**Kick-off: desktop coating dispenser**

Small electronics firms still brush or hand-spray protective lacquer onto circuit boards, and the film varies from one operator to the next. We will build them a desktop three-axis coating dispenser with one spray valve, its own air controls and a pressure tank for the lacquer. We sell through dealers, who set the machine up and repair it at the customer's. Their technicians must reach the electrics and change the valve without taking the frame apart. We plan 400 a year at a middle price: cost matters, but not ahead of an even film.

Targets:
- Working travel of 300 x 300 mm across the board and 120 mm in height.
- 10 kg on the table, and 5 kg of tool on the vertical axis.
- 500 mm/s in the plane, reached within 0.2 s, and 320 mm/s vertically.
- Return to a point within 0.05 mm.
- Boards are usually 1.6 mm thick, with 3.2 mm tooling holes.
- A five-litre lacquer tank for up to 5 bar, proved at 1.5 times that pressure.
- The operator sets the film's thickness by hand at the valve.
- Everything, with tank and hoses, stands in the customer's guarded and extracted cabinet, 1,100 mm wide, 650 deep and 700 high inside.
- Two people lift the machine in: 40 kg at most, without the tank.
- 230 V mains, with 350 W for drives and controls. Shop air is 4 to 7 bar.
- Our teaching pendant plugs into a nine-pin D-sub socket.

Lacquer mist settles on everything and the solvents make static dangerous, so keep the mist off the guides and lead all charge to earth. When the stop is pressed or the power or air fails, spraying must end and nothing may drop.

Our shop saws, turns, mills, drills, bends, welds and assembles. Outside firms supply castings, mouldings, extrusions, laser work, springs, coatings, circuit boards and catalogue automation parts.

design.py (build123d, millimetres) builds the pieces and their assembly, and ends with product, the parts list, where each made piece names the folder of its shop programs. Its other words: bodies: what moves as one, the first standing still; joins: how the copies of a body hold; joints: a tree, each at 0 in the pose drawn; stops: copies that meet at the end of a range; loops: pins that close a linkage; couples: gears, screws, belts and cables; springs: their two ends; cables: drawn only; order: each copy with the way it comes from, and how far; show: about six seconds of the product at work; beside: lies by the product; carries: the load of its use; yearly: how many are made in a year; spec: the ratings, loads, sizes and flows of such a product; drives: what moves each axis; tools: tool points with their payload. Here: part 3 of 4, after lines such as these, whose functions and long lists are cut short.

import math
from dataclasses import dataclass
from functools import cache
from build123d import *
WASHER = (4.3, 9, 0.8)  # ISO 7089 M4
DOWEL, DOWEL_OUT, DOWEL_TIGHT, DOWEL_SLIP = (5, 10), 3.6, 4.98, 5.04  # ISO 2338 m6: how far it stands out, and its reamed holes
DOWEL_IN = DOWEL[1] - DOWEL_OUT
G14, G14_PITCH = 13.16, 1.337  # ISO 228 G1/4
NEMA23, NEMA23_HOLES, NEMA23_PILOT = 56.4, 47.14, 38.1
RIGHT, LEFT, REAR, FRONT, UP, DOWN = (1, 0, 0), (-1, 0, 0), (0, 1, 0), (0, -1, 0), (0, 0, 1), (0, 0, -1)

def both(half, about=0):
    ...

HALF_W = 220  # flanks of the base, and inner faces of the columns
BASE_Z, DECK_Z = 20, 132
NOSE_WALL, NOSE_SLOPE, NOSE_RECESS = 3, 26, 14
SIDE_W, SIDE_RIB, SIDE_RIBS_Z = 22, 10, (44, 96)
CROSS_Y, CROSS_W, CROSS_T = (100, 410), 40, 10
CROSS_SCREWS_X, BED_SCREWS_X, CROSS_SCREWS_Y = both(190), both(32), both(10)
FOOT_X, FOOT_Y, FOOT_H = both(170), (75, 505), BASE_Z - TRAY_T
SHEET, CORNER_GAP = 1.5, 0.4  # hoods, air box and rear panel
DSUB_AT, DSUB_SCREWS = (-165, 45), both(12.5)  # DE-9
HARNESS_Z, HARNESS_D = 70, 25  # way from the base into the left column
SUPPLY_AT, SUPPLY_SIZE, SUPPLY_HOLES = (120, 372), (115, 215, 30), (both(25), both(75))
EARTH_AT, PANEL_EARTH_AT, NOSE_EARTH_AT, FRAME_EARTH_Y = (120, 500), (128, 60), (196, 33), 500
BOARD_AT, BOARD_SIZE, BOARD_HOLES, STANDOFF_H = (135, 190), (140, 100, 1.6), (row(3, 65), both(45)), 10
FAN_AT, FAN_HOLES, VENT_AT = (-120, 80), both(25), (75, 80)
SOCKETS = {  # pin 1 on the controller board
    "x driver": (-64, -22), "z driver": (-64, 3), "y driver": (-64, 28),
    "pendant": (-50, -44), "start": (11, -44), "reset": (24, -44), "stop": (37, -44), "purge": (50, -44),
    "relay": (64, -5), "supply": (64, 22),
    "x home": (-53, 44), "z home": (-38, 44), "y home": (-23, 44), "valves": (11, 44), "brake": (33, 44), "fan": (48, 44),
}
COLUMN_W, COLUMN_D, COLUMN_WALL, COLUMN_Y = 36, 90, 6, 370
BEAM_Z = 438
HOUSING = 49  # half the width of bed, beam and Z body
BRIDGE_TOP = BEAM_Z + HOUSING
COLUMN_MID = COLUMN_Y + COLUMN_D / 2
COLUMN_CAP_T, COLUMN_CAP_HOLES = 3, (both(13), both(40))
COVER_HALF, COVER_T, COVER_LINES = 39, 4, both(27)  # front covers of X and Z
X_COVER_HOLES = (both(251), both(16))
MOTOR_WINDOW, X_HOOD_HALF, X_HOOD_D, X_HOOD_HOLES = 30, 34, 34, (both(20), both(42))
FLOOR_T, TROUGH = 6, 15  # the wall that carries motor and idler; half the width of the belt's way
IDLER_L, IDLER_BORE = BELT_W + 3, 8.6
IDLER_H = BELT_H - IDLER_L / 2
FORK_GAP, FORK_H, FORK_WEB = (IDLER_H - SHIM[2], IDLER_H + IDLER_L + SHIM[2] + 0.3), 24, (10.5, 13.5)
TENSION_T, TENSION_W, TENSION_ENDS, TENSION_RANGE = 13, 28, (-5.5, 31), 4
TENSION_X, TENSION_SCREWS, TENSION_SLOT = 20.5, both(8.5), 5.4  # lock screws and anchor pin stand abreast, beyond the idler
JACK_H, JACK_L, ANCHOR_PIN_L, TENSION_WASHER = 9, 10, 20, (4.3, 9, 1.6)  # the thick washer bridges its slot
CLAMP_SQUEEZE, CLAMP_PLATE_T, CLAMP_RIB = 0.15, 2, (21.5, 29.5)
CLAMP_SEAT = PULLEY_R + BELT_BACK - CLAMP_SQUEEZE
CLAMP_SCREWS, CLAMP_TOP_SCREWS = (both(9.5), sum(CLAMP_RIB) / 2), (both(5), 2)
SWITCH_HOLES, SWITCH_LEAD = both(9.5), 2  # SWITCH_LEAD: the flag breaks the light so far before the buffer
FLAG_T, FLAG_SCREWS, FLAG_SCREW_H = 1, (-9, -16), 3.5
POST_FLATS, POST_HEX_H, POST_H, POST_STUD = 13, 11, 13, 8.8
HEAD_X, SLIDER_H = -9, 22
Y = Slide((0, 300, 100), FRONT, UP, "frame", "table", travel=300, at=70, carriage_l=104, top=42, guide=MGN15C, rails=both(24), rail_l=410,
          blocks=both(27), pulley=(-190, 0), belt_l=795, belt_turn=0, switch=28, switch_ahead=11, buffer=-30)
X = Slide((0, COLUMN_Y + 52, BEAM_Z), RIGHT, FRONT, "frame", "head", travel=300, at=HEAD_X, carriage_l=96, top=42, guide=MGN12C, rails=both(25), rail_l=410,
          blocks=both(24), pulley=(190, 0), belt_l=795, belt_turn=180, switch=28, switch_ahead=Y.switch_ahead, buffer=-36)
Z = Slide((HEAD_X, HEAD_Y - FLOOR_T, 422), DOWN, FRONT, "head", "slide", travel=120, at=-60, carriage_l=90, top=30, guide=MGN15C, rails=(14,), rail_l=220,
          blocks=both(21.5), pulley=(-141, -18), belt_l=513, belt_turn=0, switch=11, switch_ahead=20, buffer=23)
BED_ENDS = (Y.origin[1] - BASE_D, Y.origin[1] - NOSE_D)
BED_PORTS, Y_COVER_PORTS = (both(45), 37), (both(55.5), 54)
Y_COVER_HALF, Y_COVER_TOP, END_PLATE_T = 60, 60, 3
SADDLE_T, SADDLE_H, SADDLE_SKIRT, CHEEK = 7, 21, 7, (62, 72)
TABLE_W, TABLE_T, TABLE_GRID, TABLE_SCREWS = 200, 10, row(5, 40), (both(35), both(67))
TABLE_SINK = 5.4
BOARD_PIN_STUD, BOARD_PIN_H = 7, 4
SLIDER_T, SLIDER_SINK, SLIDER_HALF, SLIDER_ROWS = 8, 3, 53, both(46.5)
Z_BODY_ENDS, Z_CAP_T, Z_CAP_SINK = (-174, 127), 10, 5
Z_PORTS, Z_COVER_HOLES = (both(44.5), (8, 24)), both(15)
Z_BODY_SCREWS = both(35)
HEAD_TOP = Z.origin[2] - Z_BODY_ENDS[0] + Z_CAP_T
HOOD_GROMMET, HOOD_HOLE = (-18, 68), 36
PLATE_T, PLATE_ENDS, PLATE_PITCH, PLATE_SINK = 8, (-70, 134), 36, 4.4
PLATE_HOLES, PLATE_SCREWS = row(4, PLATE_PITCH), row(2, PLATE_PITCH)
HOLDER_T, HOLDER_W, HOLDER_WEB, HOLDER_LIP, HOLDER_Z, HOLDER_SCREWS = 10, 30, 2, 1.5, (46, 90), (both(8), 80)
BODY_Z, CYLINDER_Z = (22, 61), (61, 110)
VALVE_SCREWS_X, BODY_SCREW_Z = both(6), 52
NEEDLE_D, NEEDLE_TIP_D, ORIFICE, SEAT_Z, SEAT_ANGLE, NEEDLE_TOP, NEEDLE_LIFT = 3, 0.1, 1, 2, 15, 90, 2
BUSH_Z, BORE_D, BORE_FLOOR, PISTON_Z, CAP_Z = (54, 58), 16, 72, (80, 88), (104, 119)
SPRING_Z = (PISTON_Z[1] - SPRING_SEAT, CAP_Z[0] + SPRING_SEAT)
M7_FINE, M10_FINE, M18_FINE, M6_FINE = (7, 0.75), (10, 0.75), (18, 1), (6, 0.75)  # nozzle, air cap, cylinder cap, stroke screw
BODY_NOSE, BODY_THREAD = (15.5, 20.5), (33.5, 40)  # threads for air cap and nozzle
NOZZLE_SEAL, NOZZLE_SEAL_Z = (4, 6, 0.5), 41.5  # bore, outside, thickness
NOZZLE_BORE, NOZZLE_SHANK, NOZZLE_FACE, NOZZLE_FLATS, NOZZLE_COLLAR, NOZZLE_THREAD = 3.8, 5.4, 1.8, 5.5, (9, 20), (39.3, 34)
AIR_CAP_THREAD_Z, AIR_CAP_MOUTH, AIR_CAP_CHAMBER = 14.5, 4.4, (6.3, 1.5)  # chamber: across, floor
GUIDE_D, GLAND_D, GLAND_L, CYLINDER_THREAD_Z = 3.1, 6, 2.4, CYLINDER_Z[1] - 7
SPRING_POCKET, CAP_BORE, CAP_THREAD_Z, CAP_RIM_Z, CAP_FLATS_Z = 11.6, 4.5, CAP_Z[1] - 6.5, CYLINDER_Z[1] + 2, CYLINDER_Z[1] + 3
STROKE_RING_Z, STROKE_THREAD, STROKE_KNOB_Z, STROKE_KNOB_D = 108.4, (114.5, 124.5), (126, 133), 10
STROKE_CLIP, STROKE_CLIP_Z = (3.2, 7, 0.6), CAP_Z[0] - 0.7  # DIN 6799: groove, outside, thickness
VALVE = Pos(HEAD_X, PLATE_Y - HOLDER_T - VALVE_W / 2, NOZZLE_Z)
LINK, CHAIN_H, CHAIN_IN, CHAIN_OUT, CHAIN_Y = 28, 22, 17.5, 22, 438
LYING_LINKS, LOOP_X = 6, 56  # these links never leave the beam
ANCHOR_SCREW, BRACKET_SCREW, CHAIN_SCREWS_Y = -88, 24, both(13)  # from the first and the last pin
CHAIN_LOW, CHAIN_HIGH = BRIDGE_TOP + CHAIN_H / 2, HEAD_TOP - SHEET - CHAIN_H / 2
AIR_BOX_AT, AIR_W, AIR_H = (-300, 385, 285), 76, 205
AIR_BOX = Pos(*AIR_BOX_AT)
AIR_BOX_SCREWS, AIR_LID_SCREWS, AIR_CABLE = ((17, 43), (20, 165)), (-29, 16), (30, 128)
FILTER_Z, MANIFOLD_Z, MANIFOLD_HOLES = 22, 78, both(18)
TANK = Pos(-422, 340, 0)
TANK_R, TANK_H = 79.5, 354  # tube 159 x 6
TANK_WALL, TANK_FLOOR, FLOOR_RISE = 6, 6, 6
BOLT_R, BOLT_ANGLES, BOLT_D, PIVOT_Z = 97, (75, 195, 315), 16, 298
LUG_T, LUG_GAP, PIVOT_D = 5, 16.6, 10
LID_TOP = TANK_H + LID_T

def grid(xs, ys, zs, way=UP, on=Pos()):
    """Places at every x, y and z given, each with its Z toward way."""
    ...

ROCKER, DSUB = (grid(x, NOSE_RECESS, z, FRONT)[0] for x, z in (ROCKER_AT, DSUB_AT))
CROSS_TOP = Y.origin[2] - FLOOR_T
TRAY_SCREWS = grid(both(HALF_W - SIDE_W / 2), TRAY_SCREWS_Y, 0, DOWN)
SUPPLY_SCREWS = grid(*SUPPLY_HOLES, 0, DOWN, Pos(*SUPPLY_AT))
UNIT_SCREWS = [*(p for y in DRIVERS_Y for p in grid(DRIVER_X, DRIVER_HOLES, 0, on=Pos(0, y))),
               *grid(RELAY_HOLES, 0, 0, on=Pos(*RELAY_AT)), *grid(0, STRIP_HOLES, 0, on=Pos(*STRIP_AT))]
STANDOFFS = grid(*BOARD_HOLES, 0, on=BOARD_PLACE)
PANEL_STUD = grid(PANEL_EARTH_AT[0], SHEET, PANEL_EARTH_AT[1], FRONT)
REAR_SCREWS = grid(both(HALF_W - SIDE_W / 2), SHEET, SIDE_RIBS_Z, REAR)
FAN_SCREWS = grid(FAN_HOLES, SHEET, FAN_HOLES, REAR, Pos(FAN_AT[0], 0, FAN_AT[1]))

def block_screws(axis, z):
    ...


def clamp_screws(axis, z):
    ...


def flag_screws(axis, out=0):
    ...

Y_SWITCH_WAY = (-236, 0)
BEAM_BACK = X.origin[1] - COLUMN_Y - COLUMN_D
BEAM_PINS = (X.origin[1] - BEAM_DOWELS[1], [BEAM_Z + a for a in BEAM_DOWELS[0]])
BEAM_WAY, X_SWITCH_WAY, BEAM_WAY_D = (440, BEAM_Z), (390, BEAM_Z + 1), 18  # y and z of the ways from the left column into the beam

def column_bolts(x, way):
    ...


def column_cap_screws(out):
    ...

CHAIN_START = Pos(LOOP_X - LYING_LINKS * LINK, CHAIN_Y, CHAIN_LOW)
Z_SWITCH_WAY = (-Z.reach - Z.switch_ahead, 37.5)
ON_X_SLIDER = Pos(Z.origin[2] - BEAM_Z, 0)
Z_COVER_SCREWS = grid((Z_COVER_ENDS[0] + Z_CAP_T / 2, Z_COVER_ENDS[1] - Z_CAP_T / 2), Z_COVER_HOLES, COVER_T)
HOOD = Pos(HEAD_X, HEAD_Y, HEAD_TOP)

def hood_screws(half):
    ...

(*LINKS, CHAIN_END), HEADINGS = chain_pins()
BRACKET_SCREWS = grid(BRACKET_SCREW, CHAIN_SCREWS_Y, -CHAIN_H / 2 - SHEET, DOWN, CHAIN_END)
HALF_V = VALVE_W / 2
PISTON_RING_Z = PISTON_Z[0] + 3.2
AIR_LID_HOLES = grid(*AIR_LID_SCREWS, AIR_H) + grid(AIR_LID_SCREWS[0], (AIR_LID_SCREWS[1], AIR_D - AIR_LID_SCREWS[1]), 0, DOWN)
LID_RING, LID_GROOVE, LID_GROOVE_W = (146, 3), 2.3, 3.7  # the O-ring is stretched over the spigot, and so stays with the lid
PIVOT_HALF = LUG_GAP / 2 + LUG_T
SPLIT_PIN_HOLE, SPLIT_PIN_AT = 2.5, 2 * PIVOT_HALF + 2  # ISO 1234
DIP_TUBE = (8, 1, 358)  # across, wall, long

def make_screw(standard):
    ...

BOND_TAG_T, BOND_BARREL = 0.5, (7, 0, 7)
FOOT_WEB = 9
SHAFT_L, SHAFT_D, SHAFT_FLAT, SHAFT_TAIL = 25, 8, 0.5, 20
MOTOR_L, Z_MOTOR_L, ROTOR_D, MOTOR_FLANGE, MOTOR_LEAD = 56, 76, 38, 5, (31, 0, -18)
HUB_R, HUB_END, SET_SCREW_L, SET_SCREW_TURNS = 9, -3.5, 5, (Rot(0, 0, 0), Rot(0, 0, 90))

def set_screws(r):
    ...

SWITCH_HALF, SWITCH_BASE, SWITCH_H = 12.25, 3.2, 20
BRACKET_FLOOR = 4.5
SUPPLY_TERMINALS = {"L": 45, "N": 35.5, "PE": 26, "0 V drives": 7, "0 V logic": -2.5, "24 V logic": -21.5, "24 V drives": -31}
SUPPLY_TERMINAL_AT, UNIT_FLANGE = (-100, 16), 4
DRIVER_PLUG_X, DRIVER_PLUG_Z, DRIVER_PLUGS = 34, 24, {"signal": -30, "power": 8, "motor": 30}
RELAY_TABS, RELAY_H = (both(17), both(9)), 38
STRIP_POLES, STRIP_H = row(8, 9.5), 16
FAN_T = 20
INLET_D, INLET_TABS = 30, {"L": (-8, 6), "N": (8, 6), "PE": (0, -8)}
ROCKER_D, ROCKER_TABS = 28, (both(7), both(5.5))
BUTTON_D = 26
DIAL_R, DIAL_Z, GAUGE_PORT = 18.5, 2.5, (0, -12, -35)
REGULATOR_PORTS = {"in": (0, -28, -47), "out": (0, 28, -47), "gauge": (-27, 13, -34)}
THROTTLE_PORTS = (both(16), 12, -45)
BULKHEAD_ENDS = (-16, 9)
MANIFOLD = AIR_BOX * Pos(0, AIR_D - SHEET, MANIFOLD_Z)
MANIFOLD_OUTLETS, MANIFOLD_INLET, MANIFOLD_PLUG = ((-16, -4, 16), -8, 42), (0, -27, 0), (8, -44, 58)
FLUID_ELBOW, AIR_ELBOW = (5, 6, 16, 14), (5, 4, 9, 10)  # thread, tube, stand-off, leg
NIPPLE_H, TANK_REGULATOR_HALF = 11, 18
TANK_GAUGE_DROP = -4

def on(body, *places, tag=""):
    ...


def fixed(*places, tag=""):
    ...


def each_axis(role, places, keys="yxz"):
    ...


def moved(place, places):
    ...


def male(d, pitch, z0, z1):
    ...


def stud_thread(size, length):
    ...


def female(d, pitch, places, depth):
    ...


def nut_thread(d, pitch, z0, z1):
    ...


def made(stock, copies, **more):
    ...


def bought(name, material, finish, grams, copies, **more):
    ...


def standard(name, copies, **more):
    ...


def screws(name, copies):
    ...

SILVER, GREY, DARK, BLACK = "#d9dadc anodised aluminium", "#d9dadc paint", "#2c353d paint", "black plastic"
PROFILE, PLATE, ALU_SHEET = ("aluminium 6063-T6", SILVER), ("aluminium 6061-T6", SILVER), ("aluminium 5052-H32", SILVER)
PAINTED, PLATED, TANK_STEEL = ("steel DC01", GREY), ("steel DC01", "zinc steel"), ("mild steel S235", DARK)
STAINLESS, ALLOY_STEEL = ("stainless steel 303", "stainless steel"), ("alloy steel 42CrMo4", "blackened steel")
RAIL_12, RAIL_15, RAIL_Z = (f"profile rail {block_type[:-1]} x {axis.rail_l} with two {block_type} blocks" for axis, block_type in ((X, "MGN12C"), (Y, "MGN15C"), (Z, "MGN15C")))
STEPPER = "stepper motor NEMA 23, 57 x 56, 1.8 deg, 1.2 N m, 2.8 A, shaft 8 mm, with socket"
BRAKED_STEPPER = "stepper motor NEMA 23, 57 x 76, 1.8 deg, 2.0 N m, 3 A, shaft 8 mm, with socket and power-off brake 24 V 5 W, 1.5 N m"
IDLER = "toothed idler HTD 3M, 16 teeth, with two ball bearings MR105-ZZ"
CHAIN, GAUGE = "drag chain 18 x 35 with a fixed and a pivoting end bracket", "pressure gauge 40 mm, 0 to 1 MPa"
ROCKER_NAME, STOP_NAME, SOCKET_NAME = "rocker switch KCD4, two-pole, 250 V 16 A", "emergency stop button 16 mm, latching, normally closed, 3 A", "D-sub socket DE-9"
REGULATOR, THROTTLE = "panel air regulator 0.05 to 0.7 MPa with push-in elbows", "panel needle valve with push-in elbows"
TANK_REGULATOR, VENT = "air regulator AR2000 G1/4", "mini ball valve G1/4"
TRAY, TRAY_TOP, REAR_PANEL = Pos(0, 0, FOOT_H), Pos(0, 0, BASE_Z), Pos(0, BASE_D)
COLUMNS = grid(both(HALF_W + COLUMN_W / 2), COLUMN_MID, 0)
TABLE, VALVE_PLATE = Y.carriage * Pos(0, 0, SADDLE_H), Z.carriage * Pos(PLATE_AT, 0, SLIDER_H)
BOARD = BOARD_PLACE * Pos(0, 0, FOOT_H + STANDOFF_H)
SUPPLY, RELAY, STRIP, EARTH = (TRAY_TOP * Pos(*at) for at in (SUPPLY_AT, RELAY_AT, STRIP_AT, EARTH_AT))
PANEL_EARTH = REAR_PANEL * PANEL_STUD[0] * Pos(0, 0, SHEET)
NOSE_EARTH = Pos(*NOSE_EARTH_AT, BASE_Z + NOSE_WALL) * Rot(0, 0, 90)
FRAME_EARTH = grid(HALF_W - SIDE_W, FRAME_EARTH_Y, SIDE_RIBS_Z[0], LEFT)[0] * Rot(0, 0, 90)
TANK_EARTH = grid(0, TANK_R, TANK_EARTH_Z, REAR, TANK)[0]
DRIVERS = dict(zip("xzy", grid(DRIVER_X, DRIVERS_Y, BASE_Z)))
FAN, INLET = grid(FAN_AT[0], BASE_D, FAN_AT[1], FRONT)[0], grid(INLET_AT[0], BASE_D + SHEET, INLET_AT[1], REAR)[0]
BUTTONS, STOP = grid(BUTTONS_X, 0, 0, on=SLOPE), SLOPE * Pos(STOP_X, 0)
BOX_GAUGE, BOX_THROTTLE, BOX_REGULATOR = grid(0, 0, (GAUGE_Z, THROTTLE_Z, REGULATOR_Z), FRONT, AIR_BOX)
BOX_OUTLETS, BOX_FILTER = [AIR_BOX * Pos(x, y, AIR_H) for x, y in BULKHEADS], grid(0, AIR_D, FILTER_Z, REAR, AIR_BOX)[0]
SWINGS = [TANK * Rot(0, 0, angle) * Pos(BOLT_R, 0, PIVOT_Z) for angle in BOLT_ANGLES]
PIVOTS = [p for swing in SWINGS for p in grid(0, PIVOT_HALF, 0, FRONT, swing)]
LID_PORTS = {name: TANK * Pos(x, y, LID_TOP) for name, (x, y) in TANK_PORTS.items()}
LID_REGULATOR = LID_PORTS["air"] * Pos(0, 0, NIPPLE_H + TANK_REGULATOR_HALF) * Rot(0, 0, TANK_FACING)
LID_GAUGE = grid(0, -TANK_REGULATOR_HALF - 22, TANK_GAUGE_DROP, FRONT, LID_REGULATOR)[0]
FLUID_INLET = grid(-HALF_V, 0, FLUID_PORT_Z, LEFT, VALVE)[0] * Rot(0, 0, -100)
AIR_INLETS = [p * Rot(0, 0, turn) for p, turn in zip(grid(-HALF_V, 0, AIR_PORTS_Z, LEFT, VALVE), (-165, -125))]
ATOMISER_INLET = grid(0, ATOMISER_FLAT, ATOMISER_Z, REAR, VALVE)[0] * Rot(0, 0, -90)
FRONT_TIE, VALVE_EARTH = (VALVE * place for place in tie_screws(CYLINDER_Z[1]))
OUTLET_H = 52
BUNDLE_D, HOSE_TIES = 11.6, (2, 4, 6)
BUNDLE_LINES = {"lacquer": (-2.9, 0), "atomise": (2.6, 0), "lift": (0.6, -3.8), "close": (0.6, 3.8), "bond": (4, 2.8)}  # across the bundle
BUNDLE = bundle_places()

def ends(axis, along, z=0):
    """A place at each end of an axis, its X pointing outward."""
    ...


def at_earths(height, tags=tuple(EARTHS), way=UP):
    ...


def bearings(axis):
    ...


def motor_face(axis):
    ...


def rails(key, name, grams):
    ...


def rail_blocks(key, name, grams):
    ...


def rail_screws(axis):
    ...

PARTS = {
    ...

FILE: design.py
    "Tray screw": screws("ISO7380 M4x10", fixed(moved(TRAY, TRAY_SCREWS))),
    "Rear panel": made(PAINTED, fixed(REAR_PANEL)),
    "Rear panel screw": screws("ISO7380 M4x10", fixed(moved(REAR_PANEL, REAR_SCREWS))),
    "Foot": bought("rubber foot 39 x 18 with steel washer", "rubber", "black rubber", 22, fixed(grid(FOOT_X, FOOT_Y, 0))),
    "Foot nut": standard("CLINCH M4", fixed(grid(FOOT_X, FOOT_Y, BASE_Z))),
    "Foot screw": screws("ISO7380 M4x16", fixed(grid(FOOT_X, FOOT_Y, FOOT_H - FOOT_WEB, DOWN))),
    # Y axis
    "Y bed": made(PROFILE, fixed(Y.frame)),
    "Y bed screw": screws("ISO4762 M5x16", fixed(*(grid(BED_SCREWS_X, CROSS_SCREWS_Y, CROSS_TOP - CROSS_T, DOWN, Pos(0, y)) for y in CROSS_Y))),
    "Y rail": rails("y", RAIL_15, 424),
    "Y rail block": rail_blocks("y", RAIL_15, 59),
    "Y rail screw": screws("ISO4762 M3x12", each_axis("fixed", rail_screws, "y")),
    "Y saddle": made(PLATE, on("table", Y.carriage)),
    "Y saddle screw": screws("ISO4762 M3x10", on("table", moved(Y.carriage, block_screws(Y, SADDLE_T)))),
    "Y cover": made(PROFILE, fixed(Y.frame)),
    "Y end plate": made(("stainless steel 304", "#8b8a88 stainless steel"), fixed(ends(Y, BED_ENDS))),
    "Y end plate screw": screws("ISO7380 M4x10", fixed(*(grid(END_PLATE_T, *BED_PORTS, RIGHT, end) for end in ends(Y, BED_ENDS)))),
    "Y cover screw": screws("ISO7380 M3x10", fixed(*(grid(END_PLATE_T, *Y_COVER_PORTS, RIGHT, end) for end in ends(Y, BED_ENDS)))),
    "Table": made(PLATE, on("table", TABLE)),
    "Table screw": screws("ISO4762 M5x12", on("table", grid(*TABLE_SCREWS, TABLE_T - TABLE_SINK, on=TABLE))),
    "Board pin": made(STAINLESS, on("table", grid(both(TABLE_GRID[-1]), both(TABLE_GRID[-1]), TABLE_T, on=TABLE)), threads=stud_thread(4, BOARD_PIN_STUD)),
    # bridge and X axis
    "Left column": made(PROFILE, fixed(COLUMNS[0])),
    "Right column": made(PROFILE, fixed(COLUMNS[1])),
    "Column bolt": screws("ISO4762 M6x20", fixed(column_bolts(-HALF_W - COLUMN_WALL, LEFT), tag="left") + fixed(column_bolts(HALF_W + COLUMN_WALL, RIGHT), tag="right")),
    "Harness sleeve": bought("slit rubber sleeve grommet 25 x 22 for a 28 mm wall", "rubber", "black rubber", 5, fixed(grid(SIDE_W - HALF_W, COLUMN_MID, HARNESS_Z, RIGHT))),
    "Beam grommet": bought("slit rubber grommet 18 x 15 for a 6 mm wall", "rubber", "black rubber", 1, fixed(grid(-HALF_W, *BEAM_WAY, RIGHT))),
    "Column cap": made(ALU_SHEET, fixed(*(grid(0, 0, BRIDGE_TOP, UP, column) + grid(0, 0, BASE_Z, DOWN, column) for column in COLUMNS))),
    "Column cap screw": screws("ISO7380 M3x10", fixed(*(moved(column, column_cap_screws(COLUMN_CAP_T)) for column in COLUMNS))),
    "Beam": made(PROFILE, fixed(X.frame)),
    "X rail": rails("x", RAIL_12, 260),
    "X rail block": rail_blocks("x", RAIL_12, 34),
    "X rail screw": screws("ISO4762 M3x10", each_axis("fixed", rail_screws, "x")),
    "X slider": made(PROFILE, on("head", X.carriage)),
    "X slider screw": screws("ISO4762 M3x8", on("head", moved(X.carriage, block_screws(X, SLIDER_T - SLIDER_SINK)))),
    "X cover": made(PROFILE, fixed(X.frame * Pos(0, 0, X.lips))),
    "X cover screw": screws("ISO7380 M4x10", fixed(grid(*X_COVER_HOLES, X.lips + COVER_T, on=X.frame))),
    "X motor hood": made(PAINTED, fixed(X.motor * Pos(0, 0, BEAM_BACK) * Rot(180, 0, 0))),
    "X motor hood screw": screws("ISO7380 M3x6", fixed(grid(*X_HOOD_HOLES, BEAM_BACK - SHEET, DOWN, X.motor))),
    # Z axis
    "Z body": made(PROFILE, on("head", Z.frame)),
    "Z body screw": screws("ISO4762 M4x16", on("head", grid(SLIDER_ROWS, Z_BODY_SCREWS, 0, on=Z.frame * ON_X_SLIDER))),
    "Z rail": rails("z", RAIL_Z, 223),
    "Z rail block": rail_blocks("z", RAIL_Z, 59),
    "Z rail screw": screws("ISO4762 M3x12", each_axis("fixed", rail_screws, "z")),
    "Z slider": made(PROFILE, on("slide", Z.carriage)),
    "Z slider screw": screws("ISO4762 M3x8", on("slide", moved(Z.carriage, block_screws(Z, SLIDER_T - SLIDER_SINK)))),
    "Z cap": made(PLATE, on("head", ends(Z, Z_BODY_ENDS))),
    "Z cap screw": screws("ISO4762 M3x12", on("head", *(grid(Z_CAP_T - Z_CAP_SINK, *Z_PORTS, RIGHT, end) for end in ends(Z, Z_BODY_ENDS)))),
    "Z cover": made(PROFILE, on("head", Z.frame * Pos(0, 0, Z.lips))),
    "Z cover screw": standard("ISO7380 M3x10", on("head", moved(Z.frame * Pos(0, 0, Z.lips), Z_COVER_SCREWS)), finish="blackened steel"),
    "Z motor hood": made(PAINTED, on("head", HOOD)),
    "Z motor hood screw": screws("ISO7380 M3x6", on("head", moved(HOOD, hood_screws(HOUSING + SHEET)))),
    "Hose grommet": bought("rubber grommet 36 x 30", "rubber", "black rubber", 2, on("head", HOOD * Pos(*HOOD_GROMMET))),
    "Valve plate": made(PLATE, on("slide", VALVE_PLATE)),
    "Valve plate screw": standard("ISO4762 M4x12", on("slide", grid(PLATE_SCREWS, SLIDER_ROWS, PLATE_T - PLATE_SINK, on=VALVE_PLATE)), finish="blackened steel"),
    "Dowel": standard("ISO2338 5x10", fixed(*(grid(side * (HALF_W - DOWEL_IN), COLUMN_MID, SIDE_RIBS_Z, (side, 0, 0)) for side in both(1)), tag="columns")
                      + each_axis("moving", lambda a: grid(0, TABLE_SCREWS[1], SADDLE_H - DOWEL_IN, on=a.carriage), "y")
                      + on("head", grid(0, SLIDER_ROWS, SLIDER_H - DOWEL_IN, on=X.carriage), tag="x") + on("slide", grid(0, SLIDER_ROWS, -DOWEL_IN, on=VALVE_PLATE), tag="z")
                      + fixed(*(grid(side * (HALF_W - DOWEL_IN), *BEAM_PINS, (side, 0, 0)) for side in both(1)), tag="beam")
                      + fixed(*(grid(CROSS_SCREWS_X + BED_SCREWS_X, y, CROSS_TOP - DOWEL_IN) for y in CROSS_Y), tag="cross")),
    # drives
    "Stepper motor": bought(STEPPER, "steel", "black paint", 480, each_axis("fixed", motor_face, "yx")),
    "Stepper rotor": bought(STEPPER, "steel", "steel", 220, each_axis("motor", motor_face, "yx")),
    "Motor screw": screws("ISO4762 M5x12", each_axis("fixed", lambda a: grid(both(NEMA23_HOLES / 2), both(NEMA23_HOLES / 2), -MOTOR_FLANGE, DOWN, motor_face(a)))),
    "Pulley": bought(f"timing pulley HTD 3M, 16 teeth, bore {SHAFT_D}", "aluminium", "aluminium", 11, each_axis("motor", lambda a: a.motor),
                     threads=female(3, 0.5, set_screws(HUB_R), HUB_R - SHAFT_D / 2)),
    "Belt": bought(f"timing belt HTD 3M, 3 mm pitch, 15 wide, {X.belt_l} long, glass cords", "rubber", "black rubber", 30, each_axis("fixed", lambda a: a.motor, "yx")),
    "Belt clamp": made(PLATE, each_axis("moving", lambda a: a.clamp, "yx")),
    "Z stepper motor": bought(BRAKED_STEPPER, "steel", "black paint", 730, each_axis("fixed", motor_face, "z")),
    "Z stepper rotor": bought(BRAKED_STEPPER, "steel", "steel", 350, each_axis("motor", motor_face, "z")),
    "Z brake": bought(BRAKED_STEPPER, "steel", "black paint", 430, on("head", motor_face(Z) * Pos(0, 0, -Z_MOTOR_L), tag="z")),
    "Z belt": bought(f"timing belt HTD 3M, 3 mm pitch, 15 wide, {Z.belt_l} long, glass cords", "rubber", "black rubber", 20, each_axis("fixed", lambda a: a.motor, "z")),
    "Z belt clamp": made(PLATE, each_axis("moving", lambda a: a.clamp, "z")),
    "Pulley set screw": standard(f"ISO4026 M3x{SET_SCREW_L}", each_axis("motor", lambda a: moved(a.motor, set_screws(SHAFT_D / 2 - SHAFT_FLAT + SET_SCREW_L)))),
    "Belt clamp screw": screws("ISO4762 M3x12", each_axis("moving", lambda a: moved(a.carriage, clamp_screws(a, SADDLE_T if a is Y else SLIDER_T - SLIDER_SINK)))),
    "Clamp plate": made(PLATED, each_axis("moving", lambda a: a.clamp * Pos(0, CLAMP_SEAT))),
    "Clamp plate screw": screws("ISO4762 M3x10", each_axis("moving", lambda a: grid(CLAMP_SCREWS[0], CLAMP_SEAT + CLAMP_PLATE_T, CLAMP_SCREWS[1], REAR, a.clamp))),
    "Tension plate": made(PLATE, each_axis("fixed", lambda a: a.idler)),
    "Tension screw": screws("ISO4762 M4x20", each_axis("fixed", lambda a: grid(TENSION_X, TENSION_SCREWS, TENSION_T + TENSION_WASHER[2], on=a.idler))),
    "Tension washer": bought("hardened washer 4.3 x 9 x 1.6", "steel C45", "blackened steel", 0.6, each_axis("fixed", lambda a: grid(TENSION_X, TENSION_SCREWS, TENSION_T, on=a.idler))),
    "Tension anchor pin": standard(f"ISO2338 5x{ANCHOR_PIN_L}", each_axis("fixed", lambda a: a.idler * Pos(TENSION_X, 0, -FLOOR_T))),
    "Tension jack screw": standard(f"ISO4026 M4x{JACK_L}", each_axis("fixed", lambda a: grid(TENSION_X + DOWEL[0] / 2 + JACK_L, 0, JACK_H, RIGHT, a.idler))),
    "Idler pin": bought(f"ground dowel pin ISO 2338, 5 h8 x {FORK_H}", "steel", "steel", 3.7, each_axis("fixed", lambda a: a.idler)),
    "Idler": bought(IDLER, "aluminium", "aluminium", 4, each_axis("idler", lambda a: a.idler)),
    "Idler bearing inner ring": bought(IDLER, "bearing steel", "steel", 0.5, each_axis("fixed", bearings)),
    "Idler bearing outer ring": bought(IDLER, "bearing steel", "steel", 0.8, each_axis("idler", bearings)),
    "Idler shim": bought("shim washer 5 x 6.5 x 0.5", "stainless steel 304", "stainless steel", 0.05, each_axis("fixed", lambda a: grid(0, 0, (FORK_GAP[0], IDLER_H + IDLER_L), on=a.idler))),
    "Home switch": bought("slotted optical home switch 5 V, open collector, with lead and XH plug", "PC", BLACK, 3, each_axis("fixed", lambda a: a.home)),
    "Home switch screw": screws("ISO4762 M3x8", each_axis("fixed", lambda a: grid(0, SWITCH_HOLES, SWITCH_BASE, on=a.home))),
    "Lead grommet": bought("slit rubber grommet 12 x 6 for a 6 mm wall", "rubber", "black rubber", 1,
                           each_axis("fixed", lambda a: grid(*(Y_SWITCH_WAY if a is Y else Z_SWITCH_WAY), -FLOOR_T, DOWN, a.frame), "yz")
                           + fixed(grid(-HALF_W, *X_SWITCH_WAY, RIGHT), tag="column")),
    "Home flag": made(PLATED, each_axis("moving", lambda a: a.carriage * a.flag, "yx")),
    "Z home flag": made(PLATED, each_axis("moving", lambda a: a.carriage * a.flag, "z")),
    "Home flag screw": screws("ISO7380 M3x6", each_axis("moving", lambda a: moved(a.carriage, flag_screws(a, FLAG_T)))),
    "Stop post": made(ALLOY_STEEL, each_axis("fixed", lambda a: moved(a.frame, a.buffers)), threads=stud_thread(6, POST_STUD)),
    "Buffer": bought("polyurethane buffer ring 16 x 6 x 7, 90 Shore A", "TPU", "black rubber", 1.5, each_axis("fixed", lambda a: moved(a.frame * Pos(0, 0, POST_H), a.buffers))),
    # drag chain
    "Chain anchor": bought(CHAIN, "PA6", BLACK, 16, fixed(CHAIN_START)),
    "Chain anchor screw": screws("ISO7380 M3x10", fixed(grid(ANCHOR_SCREW, CHAIN_SCREWS_Y, BRACKET_FLOOR - CHAIN_H / 2, on=CHAIN_START))),
    "Chain link": bought(CHAIN, "PA6", BLACK, 7, fixed(LINKS[:LYING_LINKS]) + [(f"chain {k}", link, "") for k, link in enumerate(LINKS[LYING_LINKS:], 1)]),
    "Chain bracket": bought(CHAIN, "PA6", BLACK, 10, on("head", CHAIN_END), threads=female(3, 0.5, grid(BRACKET_SCREW, CHAIN_SCREWS_Y, -CHAIN_H / 2, DOWN), BRACKET_FLOOR)),
    "Chain bracket screw": screws("ISO7380 M3x6", on("head", BRACKET_SCREWS)),
    # spray valve
    "Valve holder": made(PLATE, on("slide", VALVE * Pos(0, HALF_V))),
    "Valve holder screw": screws("ISO4762 M4x12", on("slide", grid(HOLDER_SCREWS[0], HALF_V + PLATE_SINK, HOLDER_SCREWS[1], FRONT, VALVE))),
    "Fluid body": made(STAINLESS, on("slide", VALVE), threads=nut_thread(*M7_FINE, *BODY_THREAD) + male(*M10_FINE, *BODY_NOSE)),
    "Fluid body screw": standard("ISO4762 M3x40", on("slide", grid(VALVE_SCREWS_X, -HALF_V, BODY_SCREW_Z, FRONT, VALVE)), finish="blackened steel"),
    "Air cylinder": made(("aluminium 6061-T6", "#0a9bdc anodised aluminium"), on("slide", VALVE), threads=nut_thread(*M18_FINE, CYLINDER_THREAD_Z, CYLINDER_Z[1] - 2)),
    "Air cylinder screw": screws("ISO4762 M3x55", on("slide", FRONT_TIE, VALVE_EARTH * Pos(0, 0, BOND_TAG_T))),
    "Valve earth tag": bought("ring terminal M3", "brass", "tin", 0.5, on("slide", VALVE_EARTH)),
    "Nozzle": made(STAINLESS, on("slide", VALVE), threads=male(*M7_FINE, *NOZZLE_THREAD)),
    "Nozzle seal": bought("sealing washer 4 x 6 x 0.5, PTFE", "PTFE", "white plastic", 0.02, on("slide", VALVE * Pos(0, 0, NOZZLE_SEAL_Z - NOZZLE_SEAL[2]))),
    "Air cap": made(STAINLESS, on("slide", VALVE), threads=nut_thread(*M10_FINE, AIR_CAP_THREAD_Z, BODY_Z[0])),
    "Gland bush": made(("PTFE", "white plastic"), on("slide", VALVE * Pos(0, 0, BUSH_Z[0]))),
    "Needle lip seal": bought("spring-loaded PTFE lip seal 3 x 6 x 2.2", "PTFE", "white plastic", 0.1, on("slide", VALVE * Pos(0, 0, BUSH_Z[0]))),
    "Needle O-ring": standard("ORING 2.9x1.78", on("slide", VALVE * Pos(0, 0, BUSH_Z[1] + GLAND_L / 2)), material="rubber FKM"),
    "Needle": made(("stainless steel 420", "stainless steel"), on("needle", VALVE), threads=male(3, 0.5, PISTON_Z[0], NEEDLE_TOP)),
    "Piston": made(("brass C360", "brass"), on("needle", VALVE), threads=nut_thread(3, 0.5, PISTON_Z[0], SPRING_Z[0])),
    "Piston nut": standard("ISO4032 M3", on("needle", VALVE * Pos(0, 0, SPRING_Z[0]))),
    "Piston O-ring": standard("ORING 12.5x2", on("needle", VALVE * Pos(0, 0, PISTON_RING_Z)), material="rubber NBR"),
    "Closing spring": made(("stainless steel 304", "stainless steel"), on("slide", VALVE * Pos(0, 0, SPRING_Z[0]))),
    "Cylinder cap": made(PLATE, on("slide", VALVE), threads=male(*M18_FINE, CAP_Z[0], CYLINDER_Z[1] - 2) + nut_thread(*M6_FINE, CAP_THREAD_Z, CAP_Z[1])),
    "Cylinder cap O-ring": standard("ORING 15.5x1.5", on("slide", VALVE * Pos(0, 0, CYLINDER_Z[1] - 1)), material="rubber NBR"),
    "Stroke screw": made(STAINLESS, on("slide", VALVE), threads=male(*M6_FINE, *STROKE_THREAD)),
    "Stroke screw O-ring": standard("ORING 2.8x1", on("slide", VALVE * Pos(0, 0, STROKE_RING_Z)), material="rubber NBR"),
    "Stroke lock nut": standard("ISO4035 M6x0.75", on("slide", VALVE * Pos(0, 0, CAP_Z[1]))),
    "Stroke screw clip": standard("DIN6799 3.2", on("slide", VALVE * Pos(0, 0, STROKE_CLIP_Z))),
    "Fluid elbow": bought("swivel elbow M5 for 6 mm hose", "stainless steel 316", "stainless steel", 14, on("slide", FLUID_INLET), threads=male(5, 0.8, 0, -3.5)),

    "Air elbow": bought("push-in elbow M5 for 4 mm tube", "brass", "nickel", 4, on("slide", AIR_INLETS), threads=male(5, 0.8, 0, -3.5)),
    "Atomiser elbow": bought("push-in elbow M5 for 4 mm tube", "brass", "nickel", 4, on("slide", ATOMISER_INLET), threads=male(5, 0.8, 0, -3.5)),
    "Hose tie": bought("cable tie 3.6 x 100", "PA6", "white plastic", 0.3, [copy for k in HOSE_TIES for copy in on(*BUNDLE[k])]),
    # air box
    "Air box": made(PAINTED, fixed(AIR_BOX)),
    "Air box spacer": bought("spacer 4.3 x 10 x 6", "aluminium", "black anodised aluminium", 1, fixed(grid(AIR_W / 2, *AIR_BOX_SCREWS, RIGHT, AIR_BOX))),
    "Air box screw": screws("ISO7380 M4x16", fixed(grid(AIR_W / 2 - SHEET, *AIR_BOX_SCREWS, LEFT, AIR_BOX))),
    "Air box grommet": bought("rubber grommet 10 x 6", "rubber", "black rubber", 1, fixed(grid(AIR_W / 2, *AIR_CABLE, RIGHT, AIR_BOX))),
    "Air box lid": made(PAINTED, fixed(AIR_BOX)),
    "Air box lid nut": standard("CLINCH M3", fixed([AIR_BOX * p * Pos(0, 0, -2 * SHEET) * Rot(180, 0, 0) for p in AIR_LID_HOLES])),
    "Air box lid screw": screws("ISO7380 M3x6", fixed(moved(AIR_BOX, AIR_LID_HOLES))),
    "Panel gauge": bought(GAUGE, "steel", "#55575c steel", 50, fixed(BOX_GAUGE), threads=male(40, 1.5, 0, -20)),
    "Panel gauge nut": bought("ring nut M40 x 1.5", "PA6", BLACK, 3, fixed(BOX_GAUGE * Pos(0, 0, -SHEET) * Rot(180, 0, 0)), threads=nut_thread(40, 1.5, 0, 5)),
    "Gauge dial": bought(GAUGE, "aluminium", "white paint", 3, fixed(BOX_GAUGE, tag="box") + fixed(LID_GAUGE, tag="tank")),
    "Gauge pointer": bought(GAUGE, "aluminium", "black paint", 0.2, fixed(BOX_GAUGE, tag="box") + fixed(LID_GAUGE, tag="tank")),
    "Gauge window": bought(GAUGE, "PC", "clear", 1.3, fixed(BOX_GAUGE, tag="box") + fixed(LID_GAUGE, tag="tank")),
    "Regulator": bought(REGULATOR, "aluminium", "aluminium", 170, fixed(BOX_REGULATOR), threads=male(30, 1.5, -SHEET, 6)),
    "Regulator nut": bought("ring nut M30 x 1.5", "PA6", BLACK, 2, fixed(BOX_REGULATOR), threads=nut_thread(30, 1.5, 0, 5)),
    "Regulator knob": bought(REGULATOR, "ABS", "#0a74e8 plastic", 12, fixed(BOX_REGULATOR * Pos(0, 0, 6))),
    "Throttle": bought(THROTTLE, "brass", "nickel", 70, fixed(BOX_THROTTLE), threads=male(12, 1, -SHEET, 4)),
    "Throttle knob": bought(THROTTLE, "ABS", BLACK, 3, fixed(BOX_THROTTLE * Pos(0, 0, 5))),
    "Bulkhead fitting": bought("bulkhead push-in fitting M12 for 4 mm tube", "brass", "#2f62b8 plastic", 12, fixed(BOX_OUTLETS), threads=male(12, 1, 0, BULKHEAD_ENDS[0])),
    "Air filter": bought("in-line air filter 5 um, 8 mm push-in inlet", "aluminium", "aluminium", 45, fixed(BOX_FILTER), threads=male(12, 1, 0, -14)),
    "Panel nut": bought("panel nut M12 x 1", "brass", "nickel", 2, fixed(BOX_THROTTLE, tag="throttle")
                        + fixed([p * Pos(0, 0, -SHEET) * Rot(180, 0, 0) for p in (*BOX_OUTLETS, BOX_FILTER)], tag="fittings"), threads=nut_thread(12, 1, 0, 3)),
    "Solenoid manifold": bought("manifold with a 5/2 and a 3/2 solenoid valve, 24 V 2.5 W each", "aluminium", "aluminium", 260, fixed(MANIFOLD),
                                threads=female(3, 0.5, grid(MANIFOLD_HOLES, 0, 0, REAR), 6)),
    "Manifold screw": screws("ISO7380 M3x6", fixed(grid(MANIFOLD_HOLES, SHEET, 0, REAR, MANIFOLD))),
    # controls and electrics
    "Push button": bought("stainless push button 16 mm, normally open, 24 V 2 A", "stainless steel 304", "stainless steel", 14, fixed(BUTTONS), threads=male(16, 1, 0, -16)),
    "Stop button": bought(STOP_NAME, "PA6", "#f59a1e plastic", 12, fixed(STOP), threads=male(16, 1, 0, -14)),
    "Stop button head": bought(STOP_NAME, "PA6", "#d8101c plastic", 6, fixed(STOP)),
    "Button nut": bought("panel nut M16 x 1", "brass", "nickel", 3, fixed([p * Pos(0, 0, -NOSE_WALL) * Rot(180, 0, 0) for p in (*BUTTONS, STOP)]), threads=nut_thread(16, 1, 0, 3)),
    "Power switch": bought(ROCKER_NAME, "PA6 V0", BLACK, 12, fixed(ROCKER)),
    "Power switch rocker": bought(ROCKER_NAME, "PC V0", "#e0141c plastic", 2, fixed(ROCKER)),
    "Pendant socket": bought(SOCKET_NAME, "steel", "nickel", 4, fixed(DSUB)),
    "Pendant socket insert": bought(SOCKET_NAME, "PBT-GF30", "#1f78b8 plastic", 3, fixed(DSUB)),
    "Jack screw": bought("D-sub jack screw M3", "brass", "nickel", 1, fixed(grid(DSUB_SCREWS, 0, 1, on=DSUB)), threads=male(3, 0.5, 0, -6)),
    "Mains inlet": bought("mains inlet IEC 60320 C14, 250 V, with fuse T4 A", "PA6 V0", BLACK, 16, fixed(INLET)),
    "Fan": bought("fan 60 x 20, 24 V 2 W, with lead and PH plug", "PBT-GF30", BLACK, 45, fixed(FAN)),
    "Fan screw": screws("ISO7380 M4x30", fixed(moved(REAR_PANEL, FAN_SCREWS))),
    "Fan nut": standard("ISO4032 M4", fixed(grid(FAN_HOLES, FAN_HOLES, FAN_T, on=FAN))),
    "Power supply": bought("enclosed power supply LRS-350-24, 230 V in, 24 V 14.6 A out", "aluminium", "aluminium", 760, fixed(SUPPLY), threads=female(4, 0.7, grid(*SUPPLY_HOLES, 0, DOWN), 5)),
    "Power supply washer": standard("ISO7089 M4", fixed(moved(TRAY, SUPPLY_SCREWS))),
    "Power supply screw": screws("ISO7380 M4x6", fixed(moved(TRAY * Pos(0, 0, -WASHER[2]), SUPPLY_SCREWS))),  # the supply's case takes 3 mm of screw
    "Stepper driver": bought("microstepping driver DM542, 20 to 50 V, 4.2 A peak", "aluminium", "black paint", 230, fixed(list(DRIVERS.values()))),
    "Drive relay": bought("power relay, coil 24 V 1.9 W, contact 30 A", "PBT-GF30 V0", BLACK, 90, fixed(RELAY)),
    "Terminal strip": bought("distribution terminal strip, 2 x 4 poles, 20 A", "PA6 V0", BLACK, 40, fixed(STRIP)),
    "Tray nut": standard("CLINCH M3", fixed([TRAY * p * Rot(180, 0, 0) for p in UNIT_SCREWS])),
    "Unit screw": screws("ISO7380 M3x10", fixed(moved(TRAY_TOP * Pos(0, 0, UNIT_FLANGE), UNIT_SCREWS))),
    "Earth stud": standard("STUD M4x12", fixed(TRAY * Pos(*EARTH_AT), tag="tray") + fixed(moved(REAR_PANEL, PANEL_STUD), tag="panel")),
    "Earth tag": bought("double earth ring terminal M4", "brass", "tin", 2, at_earths(0)),
    "Earth lock washer": bought("toothed lock washer DIN 6798 A 4.3", "spring steel", "zinc steel", 0.2, at_earths(1) + fixed(TANK_EARTH * Pos(0, 0, 1), tag="tank")),
    "Earth nut": standard("ISO4032 M4", at_earths(1.5, ("tray", "panel", "nose")) + fixed(TANK_EARTH * Pos(0, 0, 1.5), tag="tank")),
    "Earth screw": screws("ISO7380 M4x10", at_earths(-NOSE_WALL, ("nose",), DOWN) + at_earths(1.5, ("side",))),
    "Standoff": standard(f"STANDOFF M3x{STANDOFF_H}", fixed(moved(TRAY, STANDOFFS))),
    "Controller board": made(("FR4", "green"), fixed(BOARD)),
    "Controller screw": screws("ISO7380 M3x6", fixed(grid(*BOARD_HOLES, BOARD_SIZE[2], on=BOARD))),
    # pressure tank
    "Tank shell": made(TANK_STEEL, fixed(TANK)),
    "Tank bottom": made(TANK_STEEL, fixed(TANK * Pos(0, 0, FLOOR_RISE))),
    "Tank lug": made(TANK_STEEL, fixed(*(grid(0, both(PIVOT_HALF - LUG_T / 2), 0, on=swing) for swing in SWINGS))),
    "Tank earth stud": bought("weld stud ISO 13918 PT M4 x 12", "mild steel S235", "copper", 1.5, fixed(TANK_EARTH), threads=male(4, 0.7, 1, 13)),
    "Tank liner": bought("tank liner 142 x 338", "HDPE", "white plastic", 155, fixed(TANK * Pos(0, 0, FLOOR_RISE + TANK_FLOOR))),
    "Tank lid": made(("stainless steel 304", DARK), fixed(TANK * Pos(0, 0, TANK_H))),
    "Tank lid O-ring": standard("ORING 146x3", fixed(TANK * Pos(0, 0, TANK_H + LID_GROOVE / 2)), material="rubber FKM"),
    "Swing bolt": made(STAINLESS, fixed(SWINGS)),
    "Pivot pin": made(STAINLESS, fixed(PIVOTS)),
    "Split pin": bought("split pin 2.5 x 25", "stainless steel 304", "stainless steel", 0.8, fixed(*(grid(0, 0, SPLIT_PIN_AT, REAR, pivot) for pivot in PIVOTS)), set=True),
    "Eye nut": bought("eye nut M10", "stainless steel 304", "stainless steel", 55, fixed([swing * Pos(0, 0, LID_TOP - PIVOT_Z) * Rot(0, 0, turn) for swing, turn in zip(SWINGS, (-65, -85, -10))]),
                      threads=nut_thread(10, 1.5, 0, 11)),
    "Outlet fitting": bought("long bored-through compression union G1/4, 8 mm tube to 6 mm hose", "stainless steel 316", "stainless steel", 30, fixed(LID_PORTS["outlet"]), threads=male(G14, G14_PITCH, 0, -9)),
    "Blanking plug": bought("hexagon plug G1/4", "stainless steel 316", "stainless steel", 15, fixed(LID_PORTS["spare"]), threads=male(G14, G14_PITCH, 0, -9)),
    "Dip tube": made(("stainless steel 304", "stainless steel"), fixed(LID_PORTS["outlet"] * Pos(0, 0, 12 - DIP_TUBE[2]))),
    "Air nipple": bought("hexagon nipple G1/4", "brass", "brass", 25, fixed(LID_PORTS["air"]), threads=male(G14, G14_PITCH, 0, -9) + male(G14, G14_PITCH, NIPPLE_H, NIPPLE_H + 9)),
    "Tank regulator": bought(TANK_REGULATOR, "aluminium", "black paint", 150, fixed(LID_REGULATOR),
                             threads=female(G14, G14_PITCH, grid(0, 0, TANK_REGULATOR_HALF) + grid(0, 0, -TANK_REGULATOR_HALF, DOWN), 10)
                             + female(9.7, 0.907, grid(0, -TANK_REGULATOR_HALF, TANK_GAUGE_DROP, FRONT), 8)),
    "Tank regulator ring": bought(TANK_REGULATOR, "ABS", "#d81830 plastic", 3, fixed(grid(-22, 0, 0, LEFT, LID_REGULATOR))),
    "Tank regulator knob": bought(TANK_REGULATOR, "ABS", BLACK, 12, fixed(grid(-29, 0, 0, LEFT, LID_REGULATOR))),
    "Tank gauge": bought(GAUGE, "steel", "black paint", 50, fixed(LID_GAUGE), threads=male(9.7, 0.907, -22, -29)),
    "Tank air inlet": bought("push-in fitting G1/4 for 8 mm tube", "brass", "brass", 18, fixed(LID_REGULATOR * Pos(0, 0, TANK_REGULATOR_HALF)), threads=male(G14, G14_PITCH, 0, -9)),
    "Relief valve": bought("safety relief valve G1/4, 0.5 MPa", "brass", "brass", 25, fixed(LID_PORTS["relief"]), threads=male(G14, G14_PITCH, 0, -9)),
    "Vent valve": bought(VENT, "brass", "brass", 28, fixed(LID_PORTS["vent"]), threads=male(G14, G14_PITCH, 0, -9)),
    "Vent valve handle": bought(VENT, "ABS", "#c82030 plastic", 2, fixed(LID_PORTS["vent"])),
}


def fitted(name, piece=None):
    entry, copies = PARTS[name]
    return [place * (make_screw(entry["bought"]) if piece is None else piece) for _, place, _ in copies]


# ================================================================ cables and hoses
def at(place, *offset):
    return (place * Pos(*offset)).position


def laid(d, *corners, body="frame"):
    """Points along straight runs, each corner rounded to three and a half diameters."""
    corners = [Vector(c) for c in corners]
    ways = [(b - a).normalized() for a, b in zip(corners, corners[1:])]
    points = [(corners[0], ways[0])]
    for corner, before, after in zip(corners[1:], ways, ways[1:]):
        back = max(3.5 * d * math.tan(math.radians(before.get_angle(after)) / 2), 3)
        points += [(corner - before * back, before), (corner + after * back, after)]
    return [[body, list(p), list(way)] for p, way in (*points, (corners[-1], ways[-1]))]


def hanging(body, *points):
    return [[body, list(p)] for p in points]


def above(point, z):
    return Vector(point.X, point.Y, z)


def cable(d, finish, *runs):
    return {"d": d, "finish": finish, "through": [point for run in runs for point in run]}


def lead(d, finish, *corners):
    return cable(d, finish, laid(d, *corners))


def jumper(d, finish, start, end, z, *via):
    """Rises from one terminal, crosses the base at height z and drops on the other."""
    return lead(d, finish, start, above(start, z), *((x, y, z) for x, y in via), above(end, z), end)


def socket(name, dx=0, dy=0):
    return at(BOARD * Pos(*SOCKETS[name]), dx, dy, BOARD_SIZE[2])


def supply(name):
    return at(SUPPLY, SUPPLY_TERMINALS[name], *SUPPLY_TERMINAL_AT)


def driver(key, plug):
    return at(DRIVERS[key], DRIVER_PLUG_X, DRIVER_PLUGS[plug], DRIVER_PLUG_Z)


def pole(number):
    return at(STRIP, 0, STRIP_POLES[number], STRIP_H)


def up_the_column(start, y, z, x=-244):
    """Corners from a terminal in the base, through the side member and into the left column."""
    return start, above(start, z), (min(start.X, -50), y, z), (x, y, z), (x, y, 200)


def through_chain(y):
    bodies = [body for body, _, _ in PARTS["Chain link"][1]]
    return [[body, list(at(link, LINK / 2, y - CHAIN_Y)), list(Plane(link).x_dir)] for body, link in zip((*bodies, "head"), (*LINKS, CHAIN_END))]


def to_chain(d, start, entry, beam, lane):
    """From the base up the column, along the beam's rear cell and up into the chain. The column's caps open both turns to the hand."""
    return laid(d, *up_the_column(start, *entry), (-244, beam[0], 380), (-244, *beam), (-192, *beam), (-130, lane, CHAIN_LOW), (-112, lane, CHAIN_LOW))


def to_head(d, start, entry, beam, lane, *corners):
    return cable(d, GREY_CABLE, to_chain(d, start, entry, beam, lane), through_chain(lane), laid(d, (22, lane, CHAIN_HIGH), *corners, body="head"))


def to_button(name, button):
    start = socket(name)
    return lead(3, GREY_CABLE, start, above(start, 60), at(button, 0, 0, -60), at(button, 0, 0, -BUTTON_D))


def mains(core, finish, side):
    """From the fused inlet to the rocker, and from the rocker to the supply, along the side member and clear of the board."""
    tab, (low, high), end = at(INLET, *INLET_TABS[core], -INLET_D), (at(ROCKER, ROCKER_TABS[0][side], y, -ROCKER_D) for y in ROCKER_TABS[1]), supply(core)
    x, z = 189 + 3.2 * side, 55 + 4 * side
    return [lead(2.8, finish, tab, (tab.X, 490, tab.Z), (x, 445, 74), (x, 112, 74), (high.X, 65, high.Z), high),
            lead(2.8, finish, low, (low.X, 65, low.Z), (x, 100, z), (x, end.Y, z), above(end, z), end)]


def to_valve(lane, line, *last):
    """From the chain out through the hood's grommet, over the head and down in front of the valve plate."""
    rising = laid(6, (14, lane, CHAIN_HIGH + 1.5), (-20, lane, CHAIN_HIGH + 2), (-33, lane - 5, HEAD_TOP + 6), body="head")
    shift = at(BUNDLE[0][1], *BUNDLE_LINES[line]) - BUNDLE[0][1].position
    crown = hanging("head", Vector(-48, lane - 35, 630) + shift)
    arc = [[body, list(at(place, *BUNDLE_LINES[line])), list(Plane(place).z_dir)] for body, place in BUNDLE]
    return through_chain(lane) + rising + crown + arc + hanging("slide", *last)


def into_elbow(place, sizes):
    return [["slide", list(at(place, sizes[3], 0, sizes[2])), list(-Plane(place).x_dir)]]


def air_line(outlet, lane, crest, *rest):
    start = at(outlet, 0, 0, BULKHEAD_ENDS[1])
    arch = [["frame", list(start), list(UP)], *hanging("frame", (-270, (start.Y + lane) / 2, crest), (-212, lane, crest - 31)), ["frame", [-150, lane, CHAIN_LOW], list(RIGHT)]]
    return cable(4, CLEAR_TUBE, arch, *rest)


GREY_CABLE, CLEAR_TUBE, BLUE_TUBE, RED, EARTH_WIRE = "grey plastic", "#dfe3e4 plastic", "#4a90d9 plastic", "red plastic", "#9acd32 plastic"
RELAY_COIL, RELAY_CONTACT = ([at(RELAY, x, y, RELAY_H) for x in RELAY_TABS[0]] for y in RELAY_TABS[1])
LIFT, CLOSE, ATOMISE = (at(MANIFOLD, x, *MANIFOLD_OUTLETS[1:]) for x in MANIFOLD_OUTLETS[0])
THROTTLE_OUT, THROTTLE_IN = (at(BOX_THROTTLE, x, *THROTTLE_PORTS[1:]) for x in THROTTLE_PORTS[0])


def riser(start, end):
    return cable(4, BLUE_TUBE, [["frame", list(start), list(UP)], ["frame", list(end), list(UP)]])


WIRING = [
    # mains and earth
    *mains("L", "brown plastic", 0), *mains("N", "blue plastic", 1),
    lead(2.8, EARTH_WIRE, at(INLET, *INLET_TABS["PE"], -INLET_D), at(INLET, *INLET_TABS["PE"], -INLET_D - 14), at(PANEL_EARTH, 0, 11, 42), at(PANEL_EARTH, 0, 11, 9)),
    lead(2.8, EARTH_WIRE, at(PANEL_EARTH, 0, -11, 9), at(PANEL_EARTH, 0, -11, 18), at(EARTH, 0, 11, 27), at(EARTH, 0, 11, 9)),
    lead(2.8, EARTH_WIRE, at(EARTH, 0, -11, 9), above(at(EARTH, 0, -11, 9), SIDE_RIBS_Z[0]), at(FRAME_EARTH, 0, 11, 9)),
    lead(2.8, EARTH_WIRE, at(FRAME_EARTH, 0, -11, 9), at(FRAME_EARTH, 0, -11, 20), above(at(FRAME_EARTH, 0, -11, 20), 67), (190, 62, 67),
         above(at(NOSE_EARTH, 0, -11, 9), 67), at(NOSE_EARTH, 0, -11, 9)),
    jumper(2.8, EARTH_WIRE, at(NOSE_EARTH, 0, 11, 9), supply("PE"), 63, (195.5, 120), (195.5, supply("PE").Y)),
    cable(2, CLEAR_TUBE, to_chain(2, supply("PE") + Vector(0, 2.5, 0), (415, 71), (445, 441), 440.4), to_valve(440.4, "bond", (2, 245, 424), (6, 268, 434)),
          [["slide", list(at(VALVE_EARTH, *BOND_BARREL)), list(DOWN)]]),
    # 24 V
    jumper(3.2, RED, supply("24 V drives"), RELAY_CONTACT[1], 76),
    jumper(3.2, RED, RELAY_CONTACT[0], pole(0), 79),
    jumper(3.2, BLACK, supply("0 V drives"), pole(4), 60),
    *(jumper(2.4, finish, pole(first + k), driver(key, "power") + Vector(0, side, 0), 58 + 3 * (side > 0))
      for k, key in enumerate(DRIVERS) for finish, first, side in ((RED, 1, -2.5), (BLACK, 5, 2.5))),
    jumper(2.4, RED, supply("24 V logic"), socket("supply"), 52),
    jumper(2.4, BLACK, supply("0 V logic"), socket("supply", dy=4), 48),
    *(jumper(1.6, finish, socket("relay", dy=2.5 * k), RELAY_COIL[k], 67 + 3 * k) for k, finish in enumerate((RED, BLACK))),
    *(lead(1.6, finish, socket("fan", dx), above(socket("fan", dx), 80), (48, 300 + dx, 80), (FAN_AT[0] + dx, 380 + dx, 80), at(FAN, dx, 0, FAN_T)) for finish, dx in ((RED, 0), (BLACK, 2.5))),
    # panel
    *(to_button(name, button) for name, button in zip(("start", "reset", "purge", "stop"), (*BUTTONS, STOP))),
    lead(4, GREY_CABLE, socket("pendant"), above(socket("pendant"), 50), (160, 108, 50), (-80, 92, 45), at(DSUB, 0, 0, -70), at(DSUB, 0, 0, -9)),
    # step and direction
    *(jumper(3, GREY_CABLE, socket(f"{key} driver"), driver(key, "signal"), 66) for key in DRIVERS),
    # Y motor and home switch
    lead(5, GREY_CABLE, driver("y", "motor"), above(driver("y", "motor"), 70), (-50, 434, 76), at(motor_face(Y), MOTOR_LEAD[0] + 25, *MOTOR_LEAD[1:]), at(motor_face(Y), *MOTOR_LEAD)),
    lead(3, GREY_CABLE, socket("y home"), above(socket("y home"), 50), (-42, 175, 50), (-42, 536, 50), at(Y.frame, *Y_SWITCH_WAY, -50), at(Y.frame, *Y_SWITCH_WAY, 17),
         at(Y.home, 0, -Y.switch, 1.7), at(Y.home, 0, -SWITCH_HALF, 1.7)),
    # X motor and home switch
    lead(5, GREY_CABLE, *up_the_column(driver("x", "motor"), 413, 65), (-244, 437, 380), (-244, 437, 435.5), (90, 437, 435.5),
         at(motor_face(X), MOTOR_LEAD[0] + 25, *MOTOR_LEAD[1:]), at(motor_face(X), *MOTOR_LEAD)),
    lead(3, GREY_CABLE, *up_the_column(socket("x home"), 408, 70), (-244, X_SWITCH_WAY[0], 380), (-244, X_SWITCH_WAY[0], BEAM_Z), at(X.home, 0, -X.switch, 1.7), at(X.home, 0, -SWITCH_HALF, 1.7)),
    # Z motor, brake and home switch
    to_head(5, driver("z", "motor"), (419, 65), (443, 436.5), 450.7, (-20, 450.7, CHAIN_HIGH)),
    to_head(3.5, socket("brake"), (422, 72), (441.5, 441.5), 446.3, (-20, 446.3, CHAIN_HIGH)),
    to_head(3, socket("z home"), (418, 77), (437, 441), 443, (8, 443, CHAIN_HIGH), (8, 443, 552), at(Z.frame, *Z_SWITCH_WAY, -45),
            at(Z.frame, *Z_SWITCH_WAY, Z.shelf + 1.7), at(Z.home, 0, SWITCH_HALF, 1.7)),
    # solenoids
    lead(4, GREY_CABLE, *up_the_column(socket("valves"), 412, 76, -235), at(AIR_BOX, 65, *AIR_CABLE), at(AIR_BOX, MANIFOLD_PLUG[0], *AIR_CABLE), at(MANIFOLD, *MANIFOLD_PLUG)),
]

HOSES = [
    # in the air box: filter to regulator, on to gauge and manifold, and from the valves to the three outlets
    lead(6, BLUE_TUBE, at(BOX_FILTER, 0, 0, -14), at(BOX_REGULATOR, *REGULATOR_PORTS["in"])),
    lead(6, BLUE_TUBE, at(BOX_REGULATOR, *REGULATOR_PORTS["out"]), at(MANIFOLD, *MANIFOLD_INLET)),
    riser(at(BOX_REGULATOR, *REGULATOR_PORTS["gauge"]), at(BOX_GAUGE, *GAUGE_PORT)),
    jumper(4, BLUE_TUBE, ATOMISE, THROTTLE_IN, AIR_BOX_AT[2] + 172),
    riser(THROTTLE_OUT, at(BOX_OUTLETS[0], 0, 0, BULKHEAD_ENDS[0])),
    lead(4, BLUE_TUBE, LIFT, LIFT + Vector(0, 0, 28), at(BOX_OUTLETS[1], 0, 0, BULKHEAD_ENDS[0] - 10), at(BOX_OUTLETS[1], 0, 0, BULKHEAD_ENDS[0])),
    riser(CLOSE, at(BOX_OUTLETS[2], 0, 0, BULKHEAD_ENDS[0])),
    # atomising air, air that lifts the piston, and air that closes it
    air_line(BOX_OUTLETS[0], 429.1, 555, to_valve(429.1, "atomise", (10, 245, 418), (13, 272, 428), (2, 286, 426)), [["slide", list(at(ATOMISER_INLET, 70, 0, AIR_ELBOW[2])), list(DOWN)]],
             into_elbow(ATOMISER_INLET, AIR_ELBOW)),
    air_line(BOX_OUTLETS[1], 433.2, 556, to_valve(433.2, "lift", (-21, 240, 388)), into_elbow(AIR_INLETS[0], AIR_ELBOW)),
    air_line(BOX_OUTLETS[2], 437.3, 553, to_valve(437.3, "close", (-20, 245, 416)), into_elbow(AIR_INLETS[1], AIR_ELBOW)),
    # lacquer, in a black, conductive PTFE hose from the tank to the valve
    cable(6, "black rubber", [["frame", list(at(LID_PORTS["outlet"], 0, 0, OUTLET_H)), [-0.3, 0, 1]]],
          hanging("frame", (-469, 344, 441), (-502, 339, 459), (-544, 335, 465), (-605, 330, 448), (-654, 325, 409), (-675, 320, 333), (-675, 315, 273), (-648, 305, 203), (-581, 295, 170), (-513, 280, 192),
                  (-460, 252, 231), (-421, 235, 287), (-402, 235, 329), (-373, 270, 409), (-356, 330, 476), (-346, 375, 522), (-330, 398, 542), (-299, 410, 540), (-244, 420, 520), (-202, 424, 506)),
          [["frame", [-150, 424, CHAIN_LOW], list(RIGHT)]], to_valve(424, "lacquer", (-26, 238, 392), (-37, 258, 376)), into_elbow(FLUID_INLET, FLUID_ELBOW)),
]


# ================================================================ order of assembly
def found(name, tag=None):
    return [(f"{name}-{k}", place) for k, (_, place, its) in enumerate(PARTS[name][1], 1) if tag is None or its in (tag, "")]


def names(*pieces, tag=None):
    return [copy for piece in pieces for copy, _ in found(piece, tag)]


def put(pieces, way=None, travel=40, tag=None, **more):
    step = {"put": names(*([pieces] if isinstance(pieces, str) else pieces), tag=tag), **more}
    return [{**step, "from": list(way), "travel": travel} if way is not None else step]


def fit(*pieces, tag=None, travel=40, local=UP):
    """Puts each copy in along its own axis, those that point the same way in one step."""
    steps = {}
    for piece in pieces:
        for copy, place in found(piece, tag):
            way = tuple(round(v, 4) + 0.0 for v in at(place, *local) - place.position)
            steps.setdefault((piece, way), {"put": [], "from": list(way), "travel": travel})["put"].append(copy)
    return list(steps.values())


def group(name, steps, way=None, travel=80, **more):
    return [{"group": name, "steps": steps}, {"put": [f"@{name}"], **({"from": list(way), "travel": travel} if way is not None else {}), **more}]


def sized(key, piece):
    """The Z axis has a braked motor, and its own size of belt, clamp and flag."""
    return f"Z {piece.lower()}" if key == "z" else piece


def one(key, piece):
    return names(piece, tag=key)[0]


CARRIAGES = {"y": "Y saddle", "x": "X slider", "z": "Z slider"}
